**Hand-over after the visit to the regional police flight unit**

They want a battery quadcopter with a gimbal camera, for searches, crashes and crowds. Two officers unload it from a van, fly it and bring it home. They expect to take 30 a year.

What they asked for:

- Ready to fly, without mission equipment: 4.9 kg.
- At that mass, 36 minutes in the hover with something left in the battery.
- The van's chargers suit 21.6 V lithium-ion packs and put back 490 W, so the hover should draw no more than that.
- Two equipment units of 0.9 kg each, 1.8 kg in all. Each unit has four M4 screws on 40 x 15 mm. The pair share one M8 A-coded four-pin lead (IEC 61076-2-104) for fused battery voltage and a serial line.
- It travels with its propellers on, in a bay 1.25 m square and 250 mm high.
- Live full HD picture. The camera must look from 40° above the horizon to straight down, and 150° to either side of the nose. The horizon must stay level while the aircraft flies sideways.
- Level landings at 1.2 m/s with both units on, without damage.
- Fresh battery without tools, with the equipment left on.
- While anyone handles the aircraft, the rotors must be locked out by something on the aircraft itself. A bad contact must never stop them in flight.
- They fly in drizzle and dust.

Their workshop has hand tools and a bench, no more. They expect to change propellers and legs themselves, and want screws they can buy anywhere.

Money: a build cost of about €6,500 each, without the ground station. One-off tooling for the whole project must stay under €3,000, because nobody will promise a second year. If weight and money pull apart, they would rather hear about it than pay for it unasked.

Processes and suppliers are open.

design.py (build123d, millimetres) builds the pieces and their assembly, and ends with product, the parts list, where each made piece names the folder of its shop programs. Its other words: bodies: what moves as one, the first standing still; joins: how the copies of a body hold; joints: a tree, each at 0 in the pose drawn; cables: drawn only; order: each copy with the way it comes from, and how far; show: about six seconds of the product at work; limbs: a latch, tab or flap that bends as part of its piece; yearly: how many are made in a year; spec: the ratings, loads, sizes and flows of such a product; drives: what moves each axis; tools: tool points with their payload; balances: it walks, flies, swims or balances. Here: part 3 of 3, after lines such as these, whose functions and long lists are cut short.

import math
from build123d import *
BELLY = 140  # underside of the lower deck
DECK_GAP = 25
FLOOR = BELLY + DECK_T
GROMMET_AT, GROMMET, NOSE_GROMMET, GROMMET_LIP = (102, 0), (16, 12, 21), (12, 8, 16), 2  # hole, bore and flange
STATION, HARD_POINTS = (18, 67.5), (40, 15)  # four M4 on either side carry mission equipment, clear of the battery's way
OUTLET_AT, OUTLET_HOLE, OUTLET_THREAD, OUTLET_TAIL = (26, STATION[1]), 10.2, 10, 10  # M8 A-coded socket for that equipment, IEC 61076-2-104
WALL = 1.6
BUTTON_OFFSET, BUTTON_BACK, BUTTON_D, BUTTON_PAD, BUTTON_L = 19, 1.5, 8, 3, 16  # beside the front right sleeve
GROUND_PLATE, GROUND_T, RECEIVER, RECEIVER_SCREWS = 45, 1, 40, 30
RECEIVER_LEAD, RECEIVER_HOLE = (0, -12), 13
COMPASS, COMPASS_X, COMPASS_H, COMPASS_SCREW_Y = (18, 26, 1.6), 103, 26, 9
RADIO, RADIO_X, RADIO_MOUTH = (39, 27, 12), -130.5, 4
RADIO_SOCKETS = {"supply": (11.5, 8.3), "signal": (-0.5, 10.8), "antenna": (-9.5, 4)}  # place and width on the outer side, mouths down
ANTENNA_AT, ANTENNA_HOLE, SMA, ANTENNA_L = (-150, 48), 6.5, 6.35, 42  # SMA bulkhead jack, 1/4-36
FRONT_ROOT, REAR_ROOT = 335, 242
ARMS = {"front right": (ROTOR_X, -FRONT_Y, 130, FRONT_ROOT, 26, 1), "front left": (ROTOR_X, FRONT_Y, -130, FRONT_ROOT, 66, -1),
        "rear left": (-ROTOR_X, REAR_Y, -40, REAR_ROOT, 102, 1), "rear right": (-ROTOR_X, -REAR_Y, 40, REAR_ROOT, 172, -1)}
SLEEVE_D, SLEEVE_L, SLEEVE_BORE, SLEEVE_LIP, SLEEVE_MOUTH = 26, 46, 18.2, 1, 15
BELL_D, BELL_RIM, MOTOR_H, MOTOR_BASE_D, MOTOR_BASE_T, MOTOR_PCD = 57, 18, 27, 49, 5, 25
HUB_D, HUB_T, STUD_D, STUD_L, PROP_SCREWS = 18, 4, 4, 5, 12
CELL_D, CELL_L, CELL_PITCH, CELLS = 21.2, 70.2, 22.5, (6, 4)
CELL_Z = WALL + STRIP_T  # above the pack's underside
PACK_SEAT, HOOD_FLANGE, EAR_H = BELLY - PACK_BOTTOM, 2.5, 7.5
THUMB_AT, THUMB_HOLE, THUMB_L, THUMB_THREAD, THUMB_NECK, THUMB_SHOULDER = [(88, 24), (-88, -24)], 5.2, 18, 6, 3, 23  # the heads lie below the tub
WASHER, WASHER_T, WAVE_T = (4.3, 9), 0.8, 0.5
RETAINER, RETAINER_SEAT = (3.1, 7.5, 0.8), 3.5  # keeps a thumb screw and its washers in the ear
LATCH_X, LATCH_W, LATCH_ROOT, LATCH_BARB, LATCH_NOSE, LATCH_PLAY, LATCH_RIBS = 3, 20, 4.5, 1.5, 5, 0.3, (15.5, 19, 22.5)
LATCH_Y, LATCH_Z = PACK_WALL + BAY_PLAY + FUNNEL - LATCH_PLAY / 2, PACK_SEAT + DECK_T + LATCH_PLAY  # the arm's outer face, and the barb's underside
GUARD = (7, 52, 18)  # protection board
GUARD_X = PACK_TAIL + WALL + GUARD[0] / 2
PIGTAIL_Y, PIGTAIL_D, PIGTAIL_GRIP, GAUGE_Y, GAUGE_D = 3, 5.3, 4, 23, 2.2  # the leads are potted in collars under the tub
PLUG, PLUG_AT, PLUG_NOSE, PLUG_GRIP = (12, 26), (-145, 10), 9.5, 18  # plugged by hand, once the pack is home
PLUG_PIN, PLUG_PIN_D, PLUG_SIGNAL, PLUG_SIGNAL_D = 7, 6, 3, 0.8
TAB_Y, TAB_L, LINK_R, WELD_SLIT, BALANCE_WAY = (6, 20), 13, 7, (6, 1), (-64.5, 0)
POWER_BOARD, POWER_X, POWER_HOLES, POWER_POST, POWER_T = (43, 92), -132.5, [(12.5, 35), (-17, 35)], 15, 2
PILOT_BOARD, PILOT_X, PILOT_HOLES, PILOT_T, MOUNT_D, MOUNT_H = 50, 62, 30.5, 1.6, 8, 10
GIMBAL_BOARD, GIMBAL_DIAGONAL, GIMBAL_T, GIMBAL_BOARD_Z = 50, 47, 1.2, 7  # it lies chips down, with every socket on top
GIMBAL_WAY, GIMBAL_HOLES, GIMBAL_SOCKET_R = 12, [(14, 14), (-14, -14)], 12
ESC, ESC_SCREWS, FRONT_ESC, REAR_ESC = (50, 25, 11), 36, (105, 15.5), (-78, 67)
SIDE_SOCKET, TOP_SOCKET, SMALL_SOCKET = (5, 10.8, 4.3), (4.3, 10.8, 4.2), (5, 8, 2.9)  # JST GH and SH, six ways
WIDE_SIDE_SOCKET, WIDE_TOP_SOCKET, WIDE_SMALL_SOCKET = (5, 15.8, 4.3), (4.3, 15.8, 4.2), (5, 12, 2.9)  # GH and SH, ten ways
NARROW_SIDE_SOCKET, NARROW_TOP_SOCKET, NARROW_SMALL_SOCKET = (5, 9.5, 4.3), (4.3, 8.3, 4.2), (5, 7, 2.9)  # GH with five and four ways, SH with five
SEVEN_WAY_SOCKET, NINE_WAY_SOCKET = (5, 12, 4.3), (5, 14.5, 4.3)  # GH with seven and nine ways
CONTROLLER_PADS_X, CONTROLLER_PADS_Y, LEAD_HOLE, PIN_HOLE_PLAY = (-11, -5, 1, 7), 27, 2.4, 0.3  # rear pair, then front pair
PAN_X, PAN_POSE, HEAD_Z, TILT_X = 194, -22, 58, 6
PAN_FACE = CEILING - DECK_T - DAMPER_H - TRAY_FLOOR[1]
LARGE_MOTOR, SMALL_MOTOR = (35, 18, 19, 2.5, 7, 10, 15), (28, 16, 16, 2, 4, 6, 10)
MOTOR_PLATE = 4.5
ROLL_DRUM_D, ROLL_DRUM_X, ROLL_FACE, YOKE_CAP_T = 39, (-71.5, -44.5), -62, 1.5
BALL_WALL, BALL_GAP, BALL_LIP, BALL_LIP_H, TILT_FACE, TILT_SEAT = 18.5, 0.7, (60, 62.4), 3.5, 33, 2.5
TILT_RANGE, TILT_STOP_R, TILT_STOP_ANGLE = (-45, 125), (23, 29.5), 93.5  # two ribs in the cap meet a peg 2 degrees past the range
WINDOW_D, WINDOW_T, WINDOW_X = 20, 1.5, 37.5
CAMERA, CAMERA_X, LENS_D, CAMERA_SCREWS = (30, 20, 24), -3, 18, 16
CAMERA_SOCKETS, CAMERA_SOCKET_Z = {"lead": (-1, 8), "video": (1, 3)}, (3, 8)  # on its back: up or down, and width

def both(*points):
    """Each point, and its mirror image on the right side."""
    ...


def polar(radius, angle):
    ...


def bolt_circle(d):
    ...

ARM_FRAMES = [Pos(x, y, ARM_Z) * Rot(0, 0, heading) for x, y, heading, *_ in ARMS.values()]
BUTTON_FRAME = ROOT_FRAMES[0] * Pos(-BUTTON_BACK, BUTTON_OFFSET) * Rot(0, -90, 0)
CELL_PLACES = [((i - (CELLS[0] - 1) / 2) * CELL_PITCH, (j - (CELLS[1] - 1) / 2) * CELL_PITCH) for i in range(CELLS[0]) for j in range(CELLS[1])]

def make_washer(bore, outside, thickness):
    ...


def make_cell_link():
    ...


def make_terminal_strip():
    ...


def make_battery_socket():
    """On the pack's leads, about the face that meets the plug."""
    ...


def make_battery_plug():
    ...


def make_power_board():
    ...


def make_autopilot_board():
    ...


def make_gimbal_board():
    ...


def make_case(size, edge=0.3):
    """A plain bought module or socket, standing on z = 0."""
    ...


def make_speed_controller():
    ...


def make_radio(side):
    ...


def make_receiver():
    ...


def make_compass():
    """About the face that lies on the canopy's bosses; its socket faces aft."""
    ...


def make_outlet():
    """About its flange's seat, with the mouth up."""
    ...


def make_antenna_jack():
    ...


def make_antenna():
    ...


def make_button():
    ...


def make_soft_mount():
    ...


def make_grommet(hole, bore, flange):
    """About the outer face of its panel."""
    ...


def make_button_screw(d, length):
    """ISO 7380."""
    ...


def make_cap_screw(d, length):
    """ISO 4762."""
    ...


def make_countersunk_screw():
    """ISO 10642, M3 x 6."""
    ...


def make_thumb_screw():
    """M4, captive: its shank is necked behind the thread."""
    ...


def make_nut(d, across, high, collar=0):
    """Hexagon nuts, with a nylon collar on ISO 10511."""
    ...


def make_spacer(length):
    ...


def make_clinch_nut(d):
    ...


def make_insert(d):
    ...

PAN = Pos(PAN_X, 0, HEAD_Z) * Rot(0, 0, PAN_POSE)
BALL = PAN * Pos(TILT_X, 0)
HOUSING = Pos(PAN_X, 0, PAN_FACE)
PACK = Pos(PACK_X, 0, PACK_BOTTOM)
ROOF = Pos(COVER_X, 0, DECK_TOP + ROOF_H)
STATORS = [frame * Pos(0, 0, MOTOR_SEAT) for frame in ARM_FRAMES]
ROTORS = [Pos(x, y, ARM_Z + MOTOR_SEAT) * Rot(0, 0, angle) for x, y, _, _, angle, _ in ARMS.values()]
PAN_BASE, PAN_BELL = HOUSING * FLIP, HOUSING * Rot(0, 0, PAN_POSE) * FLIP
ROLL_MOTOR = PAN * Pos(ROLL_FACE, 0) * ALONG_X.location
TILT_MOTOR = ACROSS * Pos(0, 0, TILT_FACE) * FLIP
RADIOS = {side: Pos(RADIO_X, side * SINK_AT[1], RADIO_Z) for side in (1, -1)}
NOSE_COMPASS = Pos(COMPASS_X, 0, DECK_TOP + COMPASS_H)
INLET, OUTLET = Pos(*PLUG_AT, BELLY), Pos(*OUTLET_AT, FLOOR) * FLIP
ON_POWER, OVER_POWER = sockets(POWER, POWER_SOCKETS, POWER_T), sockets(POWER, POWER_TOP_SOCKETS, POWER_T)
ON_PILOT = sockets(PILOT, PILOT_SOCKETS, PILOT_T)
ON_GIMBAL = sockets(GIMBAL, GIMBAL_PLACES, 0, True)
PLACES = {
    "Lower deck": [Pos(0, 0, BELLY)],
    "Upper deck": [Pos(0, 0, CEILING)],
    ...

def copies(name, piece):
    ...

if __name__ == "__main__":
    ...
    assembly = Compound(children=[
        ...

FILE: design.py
        *copies("Cell insulator", make_washer(11, 20, 0.4)),  # Cell insulator
        *copies("Cell link", make_cell_link()),  # Cell link
        *copies("Terminal strip", make_terminal_strip()),  # Terminal strip
        *copies("Protection board", make_case(GUARD)),  # Protection board
        *copies("Battery socket", make_battery_socket()),  # Battery socket
        *copies("Battery plug", make_battery_plug()),  # Battery plug
        *copies("Power board", make_power_board()),  # Power board
        *copies("Autopilot board", make_autopilot_board()),  # Autopilot board
        *copies("Gimbal board", make_gimbal_board()),  # Gimbal board
        *copies("Side socket", make_case(SIDE_SOCKET)),  # Side socket
        *copies("Narrow side socket", make_case(NARROW_SIDE_SOCKET)),  # Narrow side socket
        *copies("Wide side socket", make_case(WIDE_SIDE_SOCKET)),  # Wide side socket
        *copies("Seven-way socket", make_case(SEVEN_WAY_SOCKET)),  # Seven-way socket
        *copies("Nine-way socket", make_case(NINE_WAY_SOCKET)),  # Nine-way socket
        *copies("Top socket", make_case(TOP_SOCKET)),  # Top socket
        *copies("Narrow top socket", make_case(NARROW_TOP_SOCKET)),  # Narrow top socket
        *copies("Wide top socket", make_case(WIDE_TOP_SOCKET)),  # Wide top socket
        *copies("Small socket", make_case(SMALL_SOCKET)),  # Small socket
        *copies("Narrow small socket", make_case(NARROW_SMALL_SOCKET)),  # Narrow small socket
        *copies("Wide small socket", make_case(WIDE_SMALL_SOCKET)),  # Wide small socket
        *copies("Speed controller", make_speed_controller()),  # Speed controller
        *copies("Data radio", make_radio(1)),  # Data radio
        *copies("Video encoder", make_radio(-1)),  # Video encoder
        *copies("Satellite receiver", make_receiver()),  # Satellite receiver
        *copies("Compass", make_compass()),  # Compass
        *copies("Outlet", make_outlet()),  # Outlet
        *copies("Outlet nut", make_nut(OUTLET_THREAD, 12, 2.5)),  # Outlet nut
        *copies("Antenna jack", make_antenna_jack()),  # Antenna jack
        *copies("Jack nut", make_nut(SMA, 8, 2)),  # Jack nut
        *copies("Antenna", make_antenna()),  # Antenna
        *copies("Safety button", make_button()),  # Safety button
        *copies("Button nut", make_nut(BUTTON_D, 10, 2)),  # Button nut
        *copies("Soft mount", make_soft_mount()),  # Soft mount
        *copies("Grommet", make_grommet(*GROMMET)),  # Grommet
        *copies("Nose grommet", make_grommet(*NOSE_GROMMET)),  # Nose grommet
        *copies("Deck spacer", make_spacer(DECK_GAP)),  # Deck spacer
        *copies("Board spacer", make_spacer(POWER_POST)),  # Board spacer
        *copies("Clinch nut M4", make_clinch_nut(4)),  # Clinch nut M4
        *copies("Clinch nut M3", make_clinch_nut(3)),  # Clinch nut M3
        *copies("Belly screw", make_button_screw(3, 8)),  # Belly screw
        *copies("Deck screw", make_button_screw(3, 8)),  # Deck screw
        *copies("Short deck screw", make_button_screw(3, 6)),  # Short deck screw
        *copies("Controller screw", make_button_screw(3, 6)),  # Controller screw
        *copies("Mount screw", make_button_screw(3, 5)),  # Mount screw
        *copies("Canopy screw", make_button_screw(3, 12)),  # Canopy screw
        *copies("Sink screw", make_button_screw(3, 20)),  # Sink screw
        *copies("Cross bolt", make_button_screw(4, 35)),  # Cross bolt
        *copies("Cross bolt nut", make_nut(4, 7, 3.2, 1.8)),  # Cross bolt nut
        *copies("Clamp bolt", make_button_screw(3, 35)),  # Clamp bolt
        *copies("Clamp nut", make_nut(3, 5.5, 2.4, 1.6)),  # Clamp nut
        *copies("Leg screw", make_button_screw(4, 8)),  # Leg screw
        *copies("Motor screw", make_button_screw(3, 10)),  # Motor screw
        *copies("Propeller screw", make_button_screw(3, 10)),  # Propeller screw
        *copies("Thumb washer", make_washer(*WASHER, WASHER_T)),  # Thumb washer
        *copies("Wave washer", make_washer(*WASHER, WAVE_T)),  # Wave washer
        *copies("Thumb screw", make_thumb_screw()),  # Thumb screw
        *copies("Thumb retainer", make_washer(*RETAINER)),  # Thumb retainer
        *copies("Hood screw", make_countersunk_screw()),  # Hood screw
        *copies("Small screw", make_button_screw(2.5, 6)),  # Small screw
        *copies("Compass screw", make_button_screw(2.5, 5)),  # Compass screw
        *copies("Gimbal screw", make_button_screw(2.5, 5)),  # Gimbal screw
        *copies("Roll arm screw", make_button_screw(2.5, 6)),  # Roll arm screw
        *copies("Hub screw", make_button_screw(2.5, 8)),  # Hub screw
        *copies("Yoke cap screw", make_button_screw(2.5, 12)),  # Yoke cap screw
        *copies("Tilt motor screw", make_cap_screw(2, 6)),  # Tilt motor screw
        *copies("Lid screw", make_cap_screw(2, 8)),  # Lid screw
        *copies("Long M2 screw", make_cap_screw(2, 6)),  # Long M2 screw
        *copies("Ball screw", make_cap_screw(2.5, 25)),  # Ball screw
        *copies("Insert M3", make_insert(3)),  # Insert M3
        *copies("Insert M2.5", make_insert(2.5)),  # Insert M2.5
        *copies("Insert M2", make_insert(2)),  # Insert M2
    ])


# ---- The product ----

GREY, BLACK = "#c4c7c9 paint", "black paint"
UP, DOWN = (0, 0, 1), (0, 0, -1)
OUTRUNNER = "brushless outrunner motor 5010, 300 KV, 25.2 V 30 A, shaft 4"
GIMBAL_MOTOR = "brushless gimbal motor 2806, 12 V 1 A, hollow shaft, with bearings and magnetic encoder"
TILT_UNIT = "brushless gimbal motor 2205, 12 V 0.75 A, hollow shaft, with bearings and magnetic encoder"


def made(name, material, finish):
    return {name: {"folder": name.lower().replace(" ", "_"), "material": material, "finish": finish}}


def bought(name, what, material, finish, grams, threads=(), **more):
    return {name: {"bought": what, "material": material, "finish": finish, "grams": grams, **({"threads": list(threads)} if threads else {}), **more}}


def tapped(d, at, z0, z1, pitch=None, male=False):
    return [{"male": male, "d": d, "pitch": pitch or {2: 0.4, 2.5: 0.45, 3: 0.5, 4: 0.7}[d], "from": [x, y, z0], "to": [x, y, z1]} for x, y in at]


def gimbal_motor(name, what, size, grams):
    _, height, circle, thread, *_ = size
    return {**bought(f"{name} base", what, "aluminium", "black anodised", grams[0], tapped(thread, bolt_circle(circle), 0, MOTOR_PLATE - 0.3)),
            **bought(f"{name} encoder", what, "FR4", "green plastic", grams[1]),
            **bought(f"{name} windings", what, "copper on silicon steel", "copper", grams[2]),
            **bought(f"{name} bearing", what, "bearing steel", "steel", grams[3]),
            **bought(f"{name} bell", what, "aluminium and steel", "black anodised", grams[4], tapped(thread, bolt_circle(circle), height, height - MOTOR_PLATE + 0.3))}


def each(name, first=1, last=None):
    """Names of the copies from first to last, or of all."""
    return [f"{name}-{k}" for k in range(first, (last or len(PLACES[name])) + 1)]


def way(frame, x=0, y=0, z=0):
    return tuple(round(v, 6) for v in (frame * Pos(x, y, z)).position - frame.position)


def spot(frame, x=0, y=0, z=0):
    return tuple(round(v, 3) for v in (frame * Pos(x, y, z)).position)


def put(names, source=None, travel=40):
    return {"put": [names] if isinstance(names, str) else names, **({"from": source, "travel": travel} if source else {})}


def group(name, *steps):
    return {"group": name, "steps": list(steps)}


def fixed_parts(name, k):
    """What stands still in the k-th motor of that name."""
    encoder = [f"{name} encoder-{k}"] * (f"{name} encoder" in PLACES)
    return [f"{name} base-{k}", f"{name} windings-{k}", *each(f"{name} bearing", 2 * k - 1, 2 * k), *encoder]


def motor_parts(name, k):
    return fixed_parts(name, k) + [f"{name} bell-{k}"]


TUBES = each("Front tube") + each("Rear tube")
PROPELLERS = ["Anticlockwise propeller-1", "Clockwise propeller-1", "Anticlockwise propeller-2", "Clockwise propeller-2"]
POWER_PARTS = ["Side socket-1", *each("Narrow side socket", 1, 2), "Seven-way socket-1", "Nine-way socket-1", "Top socket-1", *each("Narrow top socket"), "Wide top socket-1"]
PILOT_PARTS = [*each("Side socket", 2), "Narrow side socket-3", "Seven-way socket-2", "Wide side socket-1"]
GIMBAL_PARTS = [*each("Small socket"), "Narrow small socket-1", "Wide small socket-1"]
AHEAD, BEHIND, LEFT, RIGHT = way(PAN, x=1), way(PAN, x=-1), way(PAN, y=1), way(PAN, y=-1)


def arm_group(k):
    """Dowel and pin go in while the glue is wet; the motor's leads are drawn past them once it has set."""
    frame = ARM_FRAMES[k - 1]
    return group(f"arm {k}", put(TUBES[k - 1]), put(f"Root sleeve-{k}", way(frame, x=1), 60), put(f"Motor cup-{k}", way(frame, x=-1), 50), put([f"Arm dowel-{k}", f"Cup pin-{k}"], UP),
                 put(motor_parts("Motor", k), UP), put(f"Backing ring-{k}", DOWN), put(each("Motor screw", 4 * k - 3, 4 * k), DOWN))


def insulators(up):
    """Those on the plus ends that point up, or down."""
    return [name for name, place in zip(each("Cell insulator"), PLACES["Cell insulator"]) if way(place, z=up)[2] > 0]


def welds():
    """Each cell is laser-welded to the strip at either end."""
    strips = [(name, place, 2 * CELL_PITCH if "link" in name else CELL_PITCH) for piece in ("Cell link", "Terminal strip") for name, place in zip(each(piece), PLACES[piece])]
    under = lambda place, x, y: (place.inverse() * PACK * Pos(x, y)).position
    return [[cell, name, "weld"] for cell, (x, y) in zip(each("Cell"), CELL_PLACES) for name, place, reach in strips
            if abs(under(place, x, y).X) < reach and abs(under(place, x, y).Y) < CELL_PITCH]


def lead(d, finish, *corners):
    """A cable along straight runs with round bends. A corner is a point on the frame, or (body, point)."""
    bodies, points = zip(*[(c[0], Vector(c[1])) if isinstance(c[0], str) else ("frame", Vector(c)) for c in corners])
    runs = [b - a for a, b in zip(points, points[1:])]
    through = [(bodies[0], points[0], runs[0])]
    for k in range(1, len(runs)):
        before, after = runs[k - 1], runs[k]
        room = min((points[k] - through[-1][1]).length, after.length) - 0.05
        reach = min(max(3.3 * d * math.tan(math.radians(before.get_angle(after)) / 2), d), room)
        through += [(bodies[k], points[k] - before.normalized() * reach, before), (bodies[k], points[k] + after.normalized() * reach, after)]
    through.append((bodies[-1], points[-1], runs[-1]))
    apart = [through[0], *[b for a, b, c in zip(through, through[1:], through[2:]) if (b[1] - a[1]).length > 0.5 and (c is not through[-1] or (c[1] - b[1]).length > 0.5)], through[-1]]
    return {"d": d, "finish": finish, "through": [[body, [round(v, 2) for v in point], [round(v, 4) for v in run.normalized()]] for body, point, run in apart]}


def pair(d, finish, *corners):
    """The same cable on the right side and on the left."""
    return [lead(d, finish, *[(x, side * y, z) for x, y, z in corners]) for side in (1, -1)]


def phases(frame, root, ends):
    """Three motor leads through a right arm, either side of its pin and dowel, and their twins on the left."""
    lanes = [((4.4, -1), (4.9, 0)), ((0, -0.3), (-4.8, 2)), ((-4.4, -1.5), (-5, -1.5))]  # at the motor, and in the tube
    return [cable for (start, lane), end in zip(lanes, ends) for cable in
            pair(3, "black silicone", spot(frame, MOTOR_BASE_D / 2 - 0.4, *start), spot(frame, 31, *start), spot(frame, 48, *lane), spot(frame, root + SLEEVE_L + 7, *lane), *end)]


def mouth(socket, size, out=0, side=0):
    return spot(socket, size[0] / 2 + out, side, size[2] / 2)


def plugged(socket, size, out, side=0):
    """Where a cable leaves its plug, and its first corner."""
    return mouth(socket, size, 0, side), mouth(socket, size, out, side)


def slack_loop(side, y, z):
    """Behind the nose block, so that the lead doesn't bridge the dampers, and the head can be drawn forward to unplug."""
    return [(114, y, z), (122, y + side * 18, z), (133.5, y + side * 18, z), (142, y, z), (159.5, y, z)]


def down_the_yoke(top, x, y):
    """From the top of the gimbal board, through it, the hollow pan shaft and the yoke's arm."""
    return [top, (*top[:2], PAN_FACE - 2), ("yoke", spot(PAN, x, y, 79)), *[("yoke", spot(PAN, along, y, z)) for along, z in ((x, 70), (-22.5, 69.7), (-62.8, 30.5), (-66.8, 11))]]


def from_the_board(name, x, y):
    socket = ON_GIMBAL[name]
    return [mouth(socket, SMALL_SOCKET), *down_the_yoke(mouth(socket, SMALL_SOCKET, GIMBAL_SOCKET_R - SMALL_SOCKET[0] / 2 - 1.8), x, y)]


def into_the_cap(y, z):
    """On through the hollow roll shaft and the roll arm."""
    return [("yoke", spot(PAN, -67.5, y, z)), ("yoke", spot(PAN, -57, y, z)), *[("roll arm", spot(PAN, x, across, z)) for x, across in ((-40, 0), (-39.3, 13.5), (-30, 25))]]

def into_the_ball(socket):
    """Behind the tilt motor and through its shaft, then in a loop to the camera's back. The loop takes the tilt, and lets the ball open for plugging."""
    up, back = CAMERA_SOCKETS[socket][0], CAMERA_X - (CAMERA[0] + SMALL_SOCKET[2]) / 2
    return [*[("roll arm", spot(BALL, x, y, up * z)) for x, y, z in ((-25.5, 28, 0.8), (-14.5, 35.2, 0.8), (0, 38.3, 0.8))],
            *[("ball", spot(BALL, x, y, up * z)) for x, y, z in ((0, 12.2, 0.8), (17, 12.2, 0.8), (17, 12.2, 21), (-11, 12.2, 21), (back, 0, 21), (back, 0, CAMERA_SOCKET_Z[1]))]]


def from_radio(side, socket, z):
    """Straight down out of its plug."""
    top = spot(RADIOS[side], RADIO_SOCKETS[socket][0], side * (RADIO[1] + SIDE_SOCKET[2]) / 2, RADIO_MOUTH)
    return top, (*top[:2], z)


def from_top_socket(name, z):
    top = spot(OVER_POWER[name], z=TOP_SOCKET[2])
    return top, (*top[:2], z)


def pigtail(d, finish, y, pin, z):
    """A loop from under the pack to its socket."""
    return lead(d, finish, spot(PACK, GUARD_X, y, CELL_Z), spot(PACK, GUARD_X, y, z), spot(INLET, 0, pin, z - PACK_SEAT), spot(INLET, 0, pin, -PLUG_GRIP))


ESC_TOP, ESC_BACK = FLOOR + ESC[2], (FRONT_ESC[0] - ESC[0] / 2, REAR_ESC[0] - ESC[0] / 2)
REAR_SIDE = -REAR_ESC[1] - ESC[1] / 2
PADS = [((POWER_X + x, -CONTROLLER_PADS_Y, FLOOR + POWER_POST), (POWER_X + x, -CONTROLLER_PADS_Y, 145)) for x in CONTROLLER_PADS_X]
FEED = ON_GIMBAL["feed"]
PAN_COIL = [spot(HOUSING, *polar(5.1, -45 - 45 * k), 1.2 * k) for k in range(8)]  # a turn of slack round the other leads

# Rails
#   21.6 V, 20 Ah: 24 cells, links, protection board, 10 AWG leads and a 100 A plug to the power board's shunt. The pack cuts nothing in flight:
#     it reports current, charge, cell voltages and temperature, and the autopilot turns for home on them.
#   Motor rail, 21.6 V: 14 AWG pairs from the power board to the four 40 A speed controllers, glass-braided 16 AWG phases through the tubes.
#     A rotor takes 22 A at 5300 rpm, and would take 29 A at full throttle on a full pack; its controller limits it to 23 A. With the rest that is 98 A at most.
#   5 V, 3 A, twice, each with its own converter, fuse and lead: autopilot, and through it receiver and compass, 0.5 A.
#     The second comes through the link lead. The rotors stop only if both fail.
#   12 V, 3 A, with its own converter and fuse: the data radio alone, 0.35 A.
#   12 V, 4 A, with its own converter and fuse: gimbal board, its motors at stall and camera, 3 A on four contacts a pole, and video encoder, 0.4 A.
#   21.6 V behind a 2 A fuse: the outlet for mission equipment.
# Signals
#   Autopilot: throttle to the front controllers, and by way of the power board to the rear ones; serial lines to receiver, radio, head and outlet;
#     a bus each to the compass and the pack; voltage and current from the power board, which also corrects the compass.
#   Gimbal board: six ways each for the pan, roll and tilt motors (three phases, encoder supply and angle), and five for camera and gyro.
#     The motors' own leads and the camera's are drawn through the hollow shafts before their pins go into the plugs.
# Radio and encoder each have a 50 ohm lead to an antenna.
# The leads between the decks are laid from above, and soldered or plugged, before the upper deck goes on.
# Cable ties hold the leads to the ribs and behind each grommet; they aren't drawn
CABLES = [
    *phases(ARM_FRAMES[0], FRONT_ROOT, [[(x, y, z), (ESC_BACK[0], y, low)] for x, y, z, low in ((49.5, -9.5, 154.5, 150), (52, -13, 157, 150.5), (54, -13, 152.5, 146.5))]),
    *phases(ARM_FRAMES[3], REAR_ROOT, [[(x, -86, z), (x, REAR_SIDE, z)] for x, z in ((-68, 150.5), (-61, 151), (-60.5, 147.5))]),
    *pair(3.5, "red silicone", *PADS[0], (PADS[0][0][0], -73, 147), (ESC_BACK[1], -73, 147)),
    *pair(3.5, "black silicone", *PADS[1], (PADS[1][0][0], -67, 147), (ESC_BACK[1], -67, 147)),
    *[cable for pad, finish, turn, drop, z, low in ((PADS[2], "black silicone", -52.5, 55, 163.2, 150), (PADS[3], "red silicone", -50, 53.5, 159.2, 146)) for cable in
      pair(3.5, finish, *pad, (pad[0][0], turn, 146), (-103, -53.5, z), (25, -53.5, z), (37, -41.5, z), (37, -5.5, z), (drop, -5.5, z), (drop + 18, -5.5, low), (ESC_BACK[0], -5.5, low))],
    pigtail(PIGTAIL_D, "red silicone", PIGTAIL_Y, PLUG_PIN, -22),
    pigtail(PIGTAIL_D, "black silicone", -PIGTAIL_Y, -PLUG_PIN, -22),
    pigtail(GAUGE_D, "white plastic", GAUGE_Y, 0, -27),
    *pair(2, "white plastic", *plugged(ON_POWER["right controller"], NARROW_SIDE_SOCKET, 25), (-96, -73, 161), (-96, -73, ESC_TOP)),
    lead(2, "red plastic", *plugged(ON_POWER["button"], SIDE_SOCKET, 19), (-108, -63, 157), spot(BUTTON_FRAME, z=-BUTTON_L - 9), spot(BUTTON_FRAME, z=-BUTTON_L)),
    lead(2, "black plastic", *plugged(ON_POWER["outlet"], SEVEN_WAY_SOCKET, 23), spot(OUTLET, z=-OUTLET_TAIL - 8), spot(OUTLET, z=-OUTLET_TAIL)),
    lead(2.5, "black plastic", *plugged(ON_POWER["head"], NINE_WAY_SOCKET, 13.5), (-96, 58, 156), (20.5, 58, 156), (37, 41.5, 156), (37, 0, 156), *slack_loop(1, 1.9, 156.4),
         *plugged(FEED, SMALL_SOCKET, 4, -2)[::-1]),
    lead(2, "black plastic", *plugged(ON_PILOT["head"], SIDE_SOCKET, 5), (GROMMET_AT[0] + 1, -2, 182.7), (GROMMET_AT[0] + 1, -2, 155), *slack_loop(-1, -0.8, 155), *plugged(FEED, SMALL_SOCKET, 4.5, 3)[::-1]),
    *[lead(1.5, "white plastic", *plugged(ON_PILOT["controllers"], NARROW_SIDE_SOCKET, 4, side), (x, y, 182.7), (x, y, 160), (x, side * 14, 160), (x, side * 14, ESC_TOP))
      for side, x, y in ((1.2, GROMMET_AT[0] + 1, 3), (-1.2, GROMMET_AT[0] - 2.5, 0.5))],
    *[lead(3, "black plastic", *from_top_socket(start, 174), (-112, side * 57, 175.5), (30, side * 57, 175.5), *plugged(ON_PILOT[end], SIDE_SOCKET, out)[::-1])
      for side, start, end, out in ((-1, "autopilot", "power", 18), (1, "link", "link", 30))],
    *[lead(2, "black plastic", *from_radio(side, "supply", 171.5), *[(x, side * y, 171.5) for x, y in loop], *from_top_socket(name, 171.5)[::-1])
      for side, name, loop in ((1, "radio", [(-120, 4), (-141, 4), (-141, 21)]), (-1, "encoder", [(-120, 4), (-145, 4)]))],
    lead(2, "black plastic", *plugged(ON_PILOT["radio"], SIDE_SOCKET, 18), (30, 57, 179), (-112, 57, 179), *from_radio(1, "signal", 178.3)[::-1]),
    lead(2.5, "black plastic", *plugged(ON_PILOT["receiver"], SEVEN_WAY_SOCKET, 13, -1.5), (52, -34, 196), (70, 0, 197), (58, 28, 197), (30, 20, 195), spot(ROOF, *RECEIVER_LEAD, -12), spot(ROOF, *RECEIVER_LEAD, GROUND_T - TOP_SOCKET[2])),
    lead(2, "black plastic", *plugged(ON_PILOT["receiver"], SEVEN_WAY_SOCKET, 20, 1.5), (96, -38, 186), (92, -18, 190), (72, -18, 191), *plugged(NOSE_COMPASS * Pos(SIDE_SOCKET[0] / 2 - COMPASS[0] / 2, 0, -COMPASS[2]) * Rot(0, 180, 0), SIDE_SOCKET, 22)[::-1]),
    *[lead(1.8, "#8a5a3a plastic", *from_radio(side, "antenna", 164.8), (ANTENNA_AT[0], side * ANTENNA_AT[1], 164.8), (ANTENNA_AT[0], side * ANTENNA_AT[1], FLOOR + 6)) for side in (1, -1)],
    lead(2, "white plastic", spot(PACK, GUARD_X + GUARD[0] / 2, 0, 14), spot(PACK, BALANCE_WAY[0] + 1.5, 0, 14), spot(PACK, *BALANCE_WAY, CELL_Z + CELL_L - 1.6)),
    lead(1.5, "black plastic", *PAN_COIL, *plugged(ON_GIMBAL["pan"], SMALL_SOCKET, 2)[::-1]),
    lead(1.5, "black plastic", *from_the_board("roll", -0.6, -2.15)[:-1], ("yoke", spot(PAN, -67.5, -2.15, 4)), ("yoke", spot(PAN, ROLL_FACE, -2.15, 4))),
    lead(1.5, "black plastic", *from_the_board("tilt", 1.2, 2.2), *into_the_cap(2, -1.8), *[("roll arm", spot(BALL, x, TILT_FACE - 2.5, -2.4)) for x in (-22, -SMALL_MOTOR[0] / 2)]),
    lead(1.5, "black plastic", *from_the_board("camera", -0.8, 0.7), *into_the_cap(0.5, -0.3), *into_the_ball("lead")),
    lead(1.2, "#8a5a3a plastic", *from_radio(-1, "signal", 179), (-112, -57, 179), (20, -57, 179), (60, -58, 175), (GROMMET_AT[0] + 4, -30, 175), (GROMMET_AT[0] + 4, -1, 175), (GROMMET_AT[0] + 4, -1, 157.6),
         *slack_loop(-1, -1.2, 157.6), *[spot(FEED, x, y, SMALL_SOCKET[2] / 2) for x, y in ((6, 7.3), (-4.5, 7.3), (-8.5, 1))],
         *down_the_yoke(spot(HOUSING, -2.3, 0, GIMBAL_BOARD_Z + GIMBAL_T + SMALL_SOCKET[2] / 2), -2.2, -0.7), *into_the_cap(-0.7, 1.2), *into_the_ball("video")),
]

ROTOR_NAMES = [f"{name} rotor" for name in ARMS]
SPIN = lambda turns: {name: 360 * turns for name in ROTOR_NAMES}
LATCH_SPAN = (LATCH_Y - WALL - 1, LATCH_Y + 2 * LATCH_BARB)

product = {
    "name": "Police observation quadcopter with ball camera",
    "yearly": 30,
    "balances": True,
    "pieces": {
        **made("Lower deck", "aluminium 7075-T6", GREY),
        **made("Upper deck", "aluminium 7075-T6", GREY),
        **made("Lower body", "PA12", GREY),
        **made("Tail bulkhead", "PA12", GREY),
        **made("Canopy", "PA12", GREY),
        **made("Canopy gasket", "foam", "black rubber"),
        **made("Roof cover", "PA12", GREY),
        **made("Cover gasket", "foam", "black rubber"),
        **made("Sink collar", "foam", "black rubber"),
        **made("Ground plate", "aluminium 5052-H32", "aluminium"),
        **made("Radio bridge", "aluminium 5052-H32", "aluminium"),
        **made("Heat sink", "aluminium 6063-T6", "black anodised"),
        **made("Nose block", "aluminium 6061-T6", "black anodised"),
        **made("Nose bracket", "aluminium 6061-T6", "black anodised"),
        **made("Leg", "stainless spring steel 301", GREY),
        **made("Root sleeve", "aluminium 6061-T6", GREY),
        **made("Clamp half", "aluminium 6061-T6", "grey anodised"),
        **made("Motor cup", "PA12", GREY),
        **made("Backing ring", "aluminium 6061-T6", "grey anodised"),
        **made("Propeller cap", "aluminium 6061-T6", "black anodised"),
        **made("Pan housing", "PA12", BLACK),
        **made("Pan lid", "PA12", BLACK),
        **made("Yoke", "PA12", BLACK),
        **made("Yoke cap", "PA12", BLACK),
        **made("Roll arm", "PA12", BLACK),
        **made("Left ball half", "PA12", BLACK),
        **made("Right ball half", "PA12", BLACK),
        **made("Lens bezel", "aluminium 6061-T6", "black anodised"),
        **made("Camera cradle", "aluminium 5052-H32", "aluminium"),
        **made("Battery tub", "PA12", "dark grey plastic"),
        **made("Battery hood", "PA12", "dark grey plastic"),
        **made("Cell holder", "PA12", "white plastic"),
        **made("Cell link", "copper", "copper"),
        **made("Terminal strip", "copper", "copper"),
        **made("Power board", "FR4", "green plastic"),
        **made("Autopilot board", "FR4", "green plastic"),
        **made("Gimbal board", "FR4", "green plastic"),
        **bought("Front tube", "roll-wrapped carbon tube 18 x 16, 110 GPa, cut to 345, cross-drilled and painted", "carbon fibre", GREY, 29),
        **bought("Rear tube", "roll-wrapped carbon fabric tube 18 x 16, 70 GPa, cut to 252, cross-drilled and painted", "carbon fibre", GREY, 21),
        **bought("Arm dowel", "hollow dowel pin 6 x 4.2 x 24, stainless", "stainless steel", "steel", 2.7),
        **bought("Motor base", OUTRUNNER, "aluminium 7075", "black anodised", 24, tapped(3, bolt_circle(MOTOR_PCD), 0, MOTOR_BASE_T)),
        **bought("Motor windings", OUTRUNNER, "copper on silicon steel", "copper", 75),
        **bought("Motor bearing", OUTRUNNER, "bearing steel", "steel", 2),
        **bought("Motor bell", OUTRUNNER, "aluminium and steel", "chrome", 75, tapped(3, [(end * PROP_SCREWS / 2, 0) for end in (1, -1)], MOTOR_H, MOTOR_H - 6)),
        **bought("Anticlockwise propeller", "carbon propeller 18.5 x 6.1 inch, anticlockwise", "carbon fibre", "#4c4946 plastic", 33),
        **bought("Clockwise propeller", "carbon propeller 18.5 x 6.1 inch, clockwise", "carbon fibre", "#4c4946 plastic", 33),
        **gimbal_motor("Gimbal motor", GIMBAL_MOTOR, LARGE_MOTOR, (10, 1, 17, 1.5, 19)),
        **gimbal_motor("Tilt motor", TILT_UNIT, SMALL_MOTOR, (6, 1, 9, 0.7, 11)),
        **bought("Damper", "silicone gimbal damper ball 9 x 8, for 6 mm holes", "silicone", "black rubber", 0.7),
        **bought("Safety pin", "nylon anti-drop pin 3 x 18 for gimbal dampers", "PA6", "black plastic", 0.15),
        **bought("Safety clip", "nylon snap washer 7.5 x 2 x 1 for anti-drop pins", "PA6", "black plastic", 0.05),
        **bought("Balance weight", "tungsten alloy cylinder weight 12 x 16", "tungsten", "steel", 32),
        **bought("Camera", "full HD zoom camera module 12 V 2 W, with HD-SDI output", "aluminium and glass", "black anodised", 42,
                 [{"male": False, "d": 2, "pitch": 0.4, "from": [CAMERA_X + end * CAMERA_SCREWS / 2, -CAMERA[1] / 2, 0], "to": [CAMERA_X + end * CAMERA_SCREWS / 2, 5 - CAMERA[1] / 2, 0]} for end in (1, -1)]),
        **bought("Camera gyro", "six-axis inertial sensor module 3.3 V, plugs onto the camera", "FR4", "green plastic", 1),
        **bought("Window", "coated glass window 20 x 1.5", "glass", "clear", 1.2),
        **bought("Cell", "lithium-ion cell 21700, 3.6 V 5000 mAh 45 A", "steel", "#2f6fb0 plastic", 70),
        **bought("Cell insulator", "self-adhesive fish-paper ring 20 x 11 x 0.4 for 21700 cells", "paper", "#4f7a5a plastic", 0.1),
        **bought("Protection board", "smart battery protection board 6S 130 A, with gauge, balancer, thermistor, SMBus and 200 A short-circuit fuse; it warns in discharge, and doesn't cut out",
                 "FR4 and copper", "green plastic", 22),
        **bought("Battery socket", "keyed anti-spark battery socket for leads, two 6 mm contacts and two signal pins, 100 A, 150 A peak", "PA6 and brass", "yellow plastic", 13),
        **bought("Battery plug", "keyed battery plug for boards, two 6 mm contacts and two signal pins, 100 A, 150 A peak", "PA6 and brass", "yellow plastic", 11),
        **bought("Side socket", "JST GH side-entry socket, six ways, with its plug", "PA6", "white plastic", 0.4),
        **bought("Top socket", "JST GH top-entry socket, six ways, with its plug", "PA6", "white plastic", 0.4),
        **bought("Small socket", "JST SH side-entry socket, six ways, with its plug", "PA6", "white plastic", 0.2),
        **bought("Wide side socket", "JST GH side-entry socket, ten ways, with its plug", "PA6", "white plastic", 0.6),
        **bought("Wide top socket", "JST GH top-entry socket, ten ways, with its plug", "PA6", "white plastic", 0.6),
        **bought("Wide small socket", "JST SH side-entry socket, ten ways, with its plug", "PA6", "white plastic", 0.3),
        **bought("Narrow side socket", "JST GH side-entry socket, five ways, with its plug", "PA6", "white plastic", 0.35),
        **bought("Narrow top socket", "JST GH top-entry socket, four ways, with its plug", "PA6", "white plastic", 0.3),
        **bought("Narrow small socket", "JST SH side-entry socket, five ways, with its plug", "PA6", "white plastic", 0.2),
        **bought("Seven-way socket", "JST GH side-entry socket, seven ways, with its plug", "PA6", "white plastic", 0.45),
        **bought("Nine-way socket", "JST GH side-entry socket, nine ways, with its plug", "PA6", "white plastic", 0.55),
        **bought("Speed controller", "opto-isolated brushless speed controller 6S 40 A in a finned case, with adjustable current limit and solder terminals", "aluminium and FR4", "black anodised", 32, tapped(3, [(end * ESC_SCREWS / 2, 0) for end in (1, -1)], 0, 5)),
        **bought("Data radio", "encrypted data radio module 12 V 4 W", "aluminium and FR4", "aluminium", 28),
        **bought("Video encoder", "HD-SDI video encoder and transmitter module 12 V 5 W", "aluminium and FR4", "aluminium", 28),
        **bought("Satellite receiver", "satellite receiver module with patch antenna, 5 V 0.3 W", "FR4 and ceramic", "#b9a58c plastic", 22,
                 tapped(2.5, [(end * RECEIVER_SCREWS / 2, 0) for end in (1, -1)], 0, 4.5)),
        **bought("Compass", "three-axis compass module 5 V 0.05 W", "FR4", "green plastic", 2),
        **bought("Compass screw", "button head screw ISO 7380 M2.5 x 5, brass", "brass", "brass", 0.3, tapped(2.5, [(0, 0)], 0, -5, male=True)),
        **bought("Outlet", "circular connector M8 A, 4 pins, panel, rear mount, 30 V, 3 A", "brass, nickel plated", "nickel", 5.8, tapped(OUTLET_THREAD, [(0, 0)], 0, 8, 0.75, True)),
        **bought("Outlet nut", "panel nut M10 x 0.75", "brass, nickel plated", "nickel", 1, tapped(OUTLET_THREAD, [(0, 0)], 0, 2.5, 0.75)),
        **bought("Antenna jack", "SMA bulkhead jack", "brass", "gold", 3, tapped(SMA, [(0, 0)], 0, -11, 0.706, True)),
        **bought("Jack nut", "SMA panel nut 1/4-36", "brass", "gold", 0.4, tapped(SMA, [(0, 0)], 0, 2, 0.706)),
        **bought("Antenna", "stub antenna with SMA plug, 42 mm", "TPU and brass", "black plastic", 5, tapped(SMA, [(0, 0)], 0, -6, 0.706)),
        **bought("Safety button", "latching push button 8 mm, 36 V 1 A", "aluminium", "black anodised", 3, tapped(BUTTON_D, [(0, 0)], 0, -9, 0.75, True)),
        **bought("Button nut", "panel nut M8 x 0.75", "brass", "nickel", 0.6, tapped(BUTTON_D, [(0, 0)], 0, 2, 0.75)),
        **bought("Soft mount", "rubber buffer mount 8 x 10 M3, two tapped holes", "rubber NR", "black rubber", 1.5, tapped(3, [(0, 0)], 0, 4) + tapped(3, [(0, 0)], MOUNT_H, MOUNT_H - 4)),
        **bought("Grommet", "rubber grommet for a 16 mm hole, 16 x 12, 2 mm panel", "rubber", "black rubber", 1.44, flexible=True),
        **bought("Nose grommet", "rubber grommet for a 12 mm hole, 12 x 8, 2 mm panel", "rubber", "black rubber", 0.95, flexible=True),
        **bought("Deck spacer", "hexagon standoff M3 x 25, female-female, 5.5 across flats, aluminium", "aluminium", "grey anodised", 1.5, tapped(3, [(0, 0)], 0, 8) + tapped(3, [(0, 0)], DECK_GAP, DECK_GAP - 8)),
        **bought("Board spacer", "hexagon standoff M3 x 15, female-female, 5.5 across flats, aluminium", "aluminium", "grey anodised", 0.8, tapped(3, [(0, 0)], 0, POWER_POST)),
        **bought("Thumb screw", "captive knurled thumb screw M4 x 18 with a long shoulder and a nylon locking patch, head 16", "stainless steel", "blackened steel", 16,
                 tapped(4, [(0, 0)], THUMB_THREAD - THUMB_L, -THUMB_L, male=True)),
        **bought("Thumb retainer", "nylon retaining washer 7.5 x 3.1 x 0.8 for captive M4 screws", "PA6", "black plastic", 0.03, flexible=True),
        **{name: {"bought": size} for name, size in {
            "Cup pin": "ISO2338 3x24", "Clinch nut M4": "CLINCH M4", "Clinch nut M3": "CLINCH M3", "Belly screw": "ISO7380 M3x8", "Deck screw": "ISO7380 M3x8",
            "Short deck screw": "ISO7380 M3x6", "Thumb washer": "ISO7089 M4", "Wave washer": "DIN137 M4", "Roll arm screw": "ISO7380 M2.5x6", "Tilt motor screw": "ISO4762 M2x6",
            "Controller screw": "ISO7380 M3x6", "Mount screw": "ISO7380 M3x5", "Canopy screw": "ISO7380 M3x12", "Sink screw": "ISO7380 M3x20",
            "Cross bolt": "ISO7380 M4x35", "Cross bolt nut": "ISO10511 M4", "Clamp bolt": "ISO7380 M3x35", "Clamp nut": "ISO10511 M3", "Leg screw": "ISO7380 M4x8",
            "Motor screw": "ISO7380 M3x10", "Propeller screw": "ISO7380 M3x10", "Hood screw": "ISO10642 M3x6", "Small screw": "ISO7380 M2.5x6",
            "Gimbal screw": "ISO7380 M2.5x5", "Hub screw": "ISO7380 M2.5x8", "Yoke cap screw": "ISO7380 M2.5x12", "Lid screw": "ISO4762 M2x8",
            "Long M2 screw": "ISO4762 M2x6", "Ball screw": "ISO4762 M2.5x25", "Insert M3": "INSERT M3x4", "Insert M2.5": "INSERT M2.5x4", "Insert M2": "INSERT M2x4"}.items()},
    },
    "bodies": {
        "frame": ["Lower deck-1"],
        **{name: [f"Motor bell-{k}", PROPELLERS[k - 1], f"Propeller cap-{k}", *each("Propeller screw", 2 * k - 1, 2 * k)] for k, name in enumerate(ROTOR_NAMES, 1)},
        "yoke": ["Gimbal motor bell-1", "Yoke-1", "Yoke cap-1", *each("Hub screw"), *each("Yoke cap screw"), *fixed_parts("Gimbal motor", 2)],
        "roll arm": ["Gimbal motor bell-2", "Roll arm-1", *each("Roll arm screw"), *each("Tilt motor screw"), *fixed_parts("Tilt motor", 1)],
        "ball": ["Tilt motor bell-1", "Left ball half-1", "Right ball half-1", "Lens bezel-1", "Window-1", "Camera-1", "Camera cradle-1", "Camera gyro-1", "Balance weight-1",
                 *each("Long M2 screw"), *each("Ball screw"), *each("Insert M2.5", 5, 8), *each("Insert M2", 3)],
    },
    # Every screw in a metal thread goes in with threadlocker, but for the thumb screws, which have locking patches, and the bolts with nylon-insert nuts.
    # Screws that bear on nylon are tightened to 15 MPa under the head at most. Clinch nuts are of the hardened kind, for 7075 sheet.
    "joins": [
        *[[nut, "Lower deck-1", "press"] for nut in each("Clinch nut M4")],
        *[[nut, "Upper deck-1", "press"] for nut in each("Clinch nut M3", 1, 4)],
        *[[nut, "Nose bracket-1", "press"] for nut in each("Clinch nut M3", 5)],
        # The knurled inserts are melted in, not pressed
        *[[insert, host, "press"] for inserts, host in ((each("Insert M3"), "Battery tub-1"), (each("Insert M2.5", 1, 4), "Roof cover-1"), (each("Insert M2.5", 5, 8), "Left ball half-1"),
                                                        (each("Insert M2.5", 9), "Canopy-1"), (each("Insert M2", 1, 2), "Pan housing-1"), (each("Insert M2", 3), "Right ball half-1")) for insert in inserts],
        ["Lower body-1", "Lower deck-1", "glue"],
        ["Tail bulkhead-1", "Lower deck-1", "glue"],
        *[[f"{part}-{k}", f"{host}-{k}", "glue"] for k in range(1, 5) for part, host in (("Arm dowel", "Root sleeve"), ("Cup pin", "Motor cup"))],
        *[[tube, f"{host}-{k}", "glue"] for k, tube in enumerate(TUBES, 1) for host in ("Root sleeve", "Motor cup")],
        ["Window-1", "Lens bezel-1", "glue"],
        ["Lens bezel-1", "Right ball half-1", "glue"],
        ["Balance weight-1", "Right ball half-1", "glue"],
        ["Camera gyro-1", "Camera-1", "glue"],
        *[[collar, host, "glue"] for collar, sink in zip(each("Sink collar"), each("Heat sink")) for host in ("Radio bridge-1", sink)],
        *[join for pin, damper, clip in zip(each("Safety pin"), each("Damper"), each("Safety clip")) for join in ([pin, damper, "press"], [clip, pin, "snap"])],
        *[[damper, plate, "snap"] for damper in each("Damper") for plate in ("Pan housing-1", "Nose bracket-1")],
        ["Grommet-1", "Upper deck-1", "snap"],
        ["Nose grommet-1", "Nose block-1", "snap"],
        *[[cell, holder, "glue"] for cell in each("Cell") for holder in each("Cell holder")],
        *[[insulator, cell, "glue"] for insulator, cell in zip(each("Cell insulator"), each("Cell"))],
        ["Cell holder-1", "Battery tub-1", "glue"],
        ["Protection board-1", "Battery tub-1", "glue"],
        ["Battery socket-1", "Battery plug-1", "press"],
        *welds(),
        *[[strip, "Protection board-1", "solder"] for strip in each("Terminal strip")],
        *[[part, "Power board-1", "solder"] for part in (*POWER_PARTS, "Battery plug-1")],
        *[[part, "Autopilot board-1", "solder"] for part in PILOT_PARTS],
        *[[part, "Gimbal board-1", "solder"] for part in GIMBAL_PARTS],
    ],
    "joints": [
        *[{"name": name, "type": "hinge", "on": "frame", "moves": name, "at": spot(rotor, z=BELL_RIM / 2), "axis": [0, 0, arm[5]]} for name, rotor, arm in zip(ROTOR_NAMES, ROTORS, ARMS.values())],
        {"name": "pan", "type": "hinge", "on": "frame", "moves": "yoke", "at": spot(PAN_BASE, z=7), "axis": UP, "range": [-170 - PAN_POSE, 170 - PAN_POSE]},
        {"name": "roll", "type": "hinge", "on": "yoke", "moves": "roll arm", "at": spot(ROLL_MOTOR, z=7), "axis": AHEAD, "range": [-40, 40]},
        {"name": "tilt", "type": "hinge", "on": "roll arm", "moves": "ball", "at": spot(TILT_MOTOR, z=6), "axis": LEFT, "range": TILT_RANGE},
    ],
    "limbs": [{"name": f"{name} latch", "of": "Battery tub-1", "at": spot(PACK, LATCH_X, side * (LATCH_Y - WALL / 2), LATCH_ROOT), "axis": [side, 0, 0], "range": [0, 4.5],
               "box": [[LATCH_X - LATCH_W, min(side * y for y in LATCH_SPAN), LATCH_ROOT], [LATCH_X + LATCH_W, max(side * y for y in LATCH_SPAN), LATCH_Z + LATCH_NOSE + 1]]}
              for name, side in (("left", 1), ("right", -1))],
    "drives": [
        *[{"joint": name, "by": [f"Motor windings-{k}", f"Motor bell-{k}"], "rated": 0.45, "peak": 0.78, "speed": 5300 * 6} for k, name in enumerate(ROTOR_NAMES, 1)],
        {"joint": "pan", "by": ["Gimbal motor windings-1", "Gimbal motor bell-1"], "rated": 0.05, "peak": 0.09, "speed": 120},
        {"joint": "roll", "by": ["Gimbal motor windings-2", "Gimbal motor bell-2"], "rated": 0.05, "peak": 0.09, "speed": 120},
        {"joint": "tilt", "by": ["Tilt motor windings-1", "Tilt motor bell-1"], "rated": 0.02, "peak": 0.038, "speed": 120},
    ],
    "tools": [{"on": "Camera-1", "at": spot(BALL, WINDOW_X), "payload_kg": 0}, *[{"on": "Lower deck-1", "at": [x, y, BELLY], "payload_kg": 1.8 / 2} for x, y in both(STATION)]],
    "cables": CABLES,
    "order": [
        put("Lower deck-1"),
        put(each("Clinch nut M4"), UP),
        put(each("Deck spacer") + each("Board spacer") + ["Nose block-1"], UP),
        put(each("Belly screw"), DOWN),
        put("Nose grommet-1", (1, 0, 0), 15),
        put(each("Speed controller") + each("Antenna jack") + ["Outlet-1"], UP),
        put(each("Controller screw") + each("Jack nut") + ["Outlet nut-1"], DOWN),
        group("lower body", put("Lower body-1"), put("Safety button-1", way(BUTTON_FRAME, z=1), 25), put("Button nut-1", way(BUTTON_FRAME, z=-1), 16)),
        put("@lower body", UP),
        put("Tail bulkhead-1", UP),
        put(each("Clamp half", 1, 4), UP),
        *[step for k in range(1, 5) for step in (arm_group(k), put(f"@arm {k}", UP, 60))],
        put(each("Clamp half", 5), UP),
        group("power board", put("Power board-1"), put(POWER_PARTS, UP), put("Battery plug-1", DOWN)),
        put("@power board", UP, 60),
        put(each("Deck screw", 3), UP),
        group("bracket", put("Nose bracket-1"), put(each("Clinch nut M3", 5), DOWN)),
        group("upper deck", put("Upper deck-1"), put(each("Clinch nut M3", 1, 4), DOWN), put("Grommet-1", UP), put(each("Soft mount"), UP), put(each("Mount screw", 1, 4), DOWN),
              put("@bracket", DOWN), put(each("Short deck screw", 1, 2), UP)),
        put("@upper deck", UP),
        put(each("Cross bolt") + each("Clamp bolt") + each("Deck screw", 1, 2), UP, 50),
        put(each("Cross bolt nut") + each("Clamp nut"), DOWN),
        put(each("Leg"), DOWN),
        put(each("Leg screw"), DOWN),
        group("autopilot", put("Autopilot board-1"), put(PILOT_PARTS, UP)),
        put("@autopilot", UP),
        put(each("Mount screw", 5), UP),
        group("radios", put("Radio bridge-1"), put(each("Heat sink"), UP), put(["Data radio-1", "Video encoder-1"], DOWN), put(each("Sink screw"), DOWN),
              put(each("Sink collar"), UP)),
        put("@radios", UP),
        put(each("Short deck screw", 3), UP),
        group("left half", put("Left ball half-1"), put(each("Insert M2.5", 5, 8), RIGHT)),
        group("bezel", put("Lens bezel-1"), put("Window-1", BEHIND)),
        group("camera", put("Camera-1"), put("Camera gyro-1", UP), put("Camera cradle-1", RIGHT), put(each("Long M2 screw", 7), RIGHT)),
        group("right half", put("Right ball half-1"), put(each("Insert M2", 3), LEFT), put("Balance weight-1", LEFT), put("@bezel", LEFT),
              put("@camera", LEFT), put(each("Long M2 screw", 5, 6), LEFT)),
        group("gimbal board", put("Gimbal board-1"), put(GIMBAL_PARTS, UP)),
        group("head", put("Pan housing-1"), put(each("Insert M2", 1, 2), UP), put(motor_parts("Gimbal motor", 1), DOWN), put(each("Gimbal screw"), UP),
              put("Yoke-1", DOWN), put(each("Hub screw"), DOWN), put(motor_parts("Gimbal motor", 2), AHEAD), put("Yoke cap-1", BEHIND), put(each("Yoke cap screw"), BEHIND),
              put("Roll arm-1", AHEAD, 90), put(each("Roll arm screw"), AHEAD), put(motor_parts("Tilt motor", 1), RIGHT), put(each("Tilt motor screw"), LEFT),
              put("@left half", RIGHT, 60), put(each("Long M2 screw", 1, 4), RIGHT), put("@right half", RIGHT, 60), put(each("Ball screw"), RIGHT),
              put("@gimbal board", UP), put("Pan lid-1", UP), put(each("Lid screw"), UP), put(each("Damper"), UP)),
        put("@head", DOWN, 15),
        put(each("Safety pin"), UP, 25),
        *[{"put": each("Safety clip")[k::2], "path": [[0, 0, -6], [0, side * 30, 0]]} for k, side in enumerate((1, -1))],
        put("Canopy gasket-1", UP, 60),
        group("roof cover", put("Roof cover-1"), put(each("Insert M2.5", 1, 4), DOWN)),
        group("canopy", put("Canopy-1"), put(each("Insert M2.5", 9), DOWN), put("Compass-1", DOWN), put(each("Compass screw"), DOWN),
              put("Ground plate-1", UP), put("Satellite receiver-1", UP), put(each("Small screw", 5, 6), DOWN),
              put("Cover gasket-1", UP), put("@roof cover", UP), put(each("Small screw", 1, 4), DOWN)),
        put("@canopy", UP, 60),
        put(each("Canopy screw"), UP),
        put(each("Antenna"), DOWN),
        group("cell block", put("Cell holder-1"), put(each("Cell"), UP, 80), put("Cell holder-2", UP), put(insulators(1), UP), put(insulators(-1), DOWN),
              put(each("Cell link", 3), UP), put(each("Cell link", 1, 2) + each("Terminal strip"), DOWN), put("Protection board-1", UP, 80)),
        group("battery", put("Battery tub-1"), put(each("Insert M3"), UP), put("@cell block", UP), put(each("Thumb washer"), DOWN), put(each("Wave washer"), DOWN),
              put(each("Thumb screw"), DOWN), put(each("Thumb retainer"), UP), put("Battery hood-1", UP, 60), put(each("Hood screw"), UP)),
        put("@battery", DOWN, 80),
        put("Battery socket-1", DOWN, 20),
        put(PROPELLERS, UP),
        put(each("Propeller cap"), UP),
        put(each("Propeller screw"), UP),
    ],
    "show": [
        {"move": {**SPIN(2), "pan": 75, "tilt": 25}, "seconds": 1.5, "steady": True},
        {"move": {**SPIN(5), "pan": 20, "tilt": 105}, "seconds": 1.2, "steady": True},
        {"move": {**SPIN(8), "pan": -70, "tilt": 20, "roll": 25}, "seconds": 1.2, "steady": True},
        {"move": {**SPIN(11), "pan": -20, "tilt": -30, "roll": -25}, "seconds": 1.2, "steady": True},
        {"move": {**SPIN(13), "pan": 0, "tilt": 0, "roll": 0}, "seconds": 1, "steady": True},
    ],
    "spec": {"grams": 4900, "volts": 21.6, "watts": 490, "run_hours": 0.6,
             "loads": [{"on": cup, "newtons": 32, "way": UP, "at": spot(frame)} for cup, frame in zip(each("Motor cup"), STATORS)]},  # full thrust
}
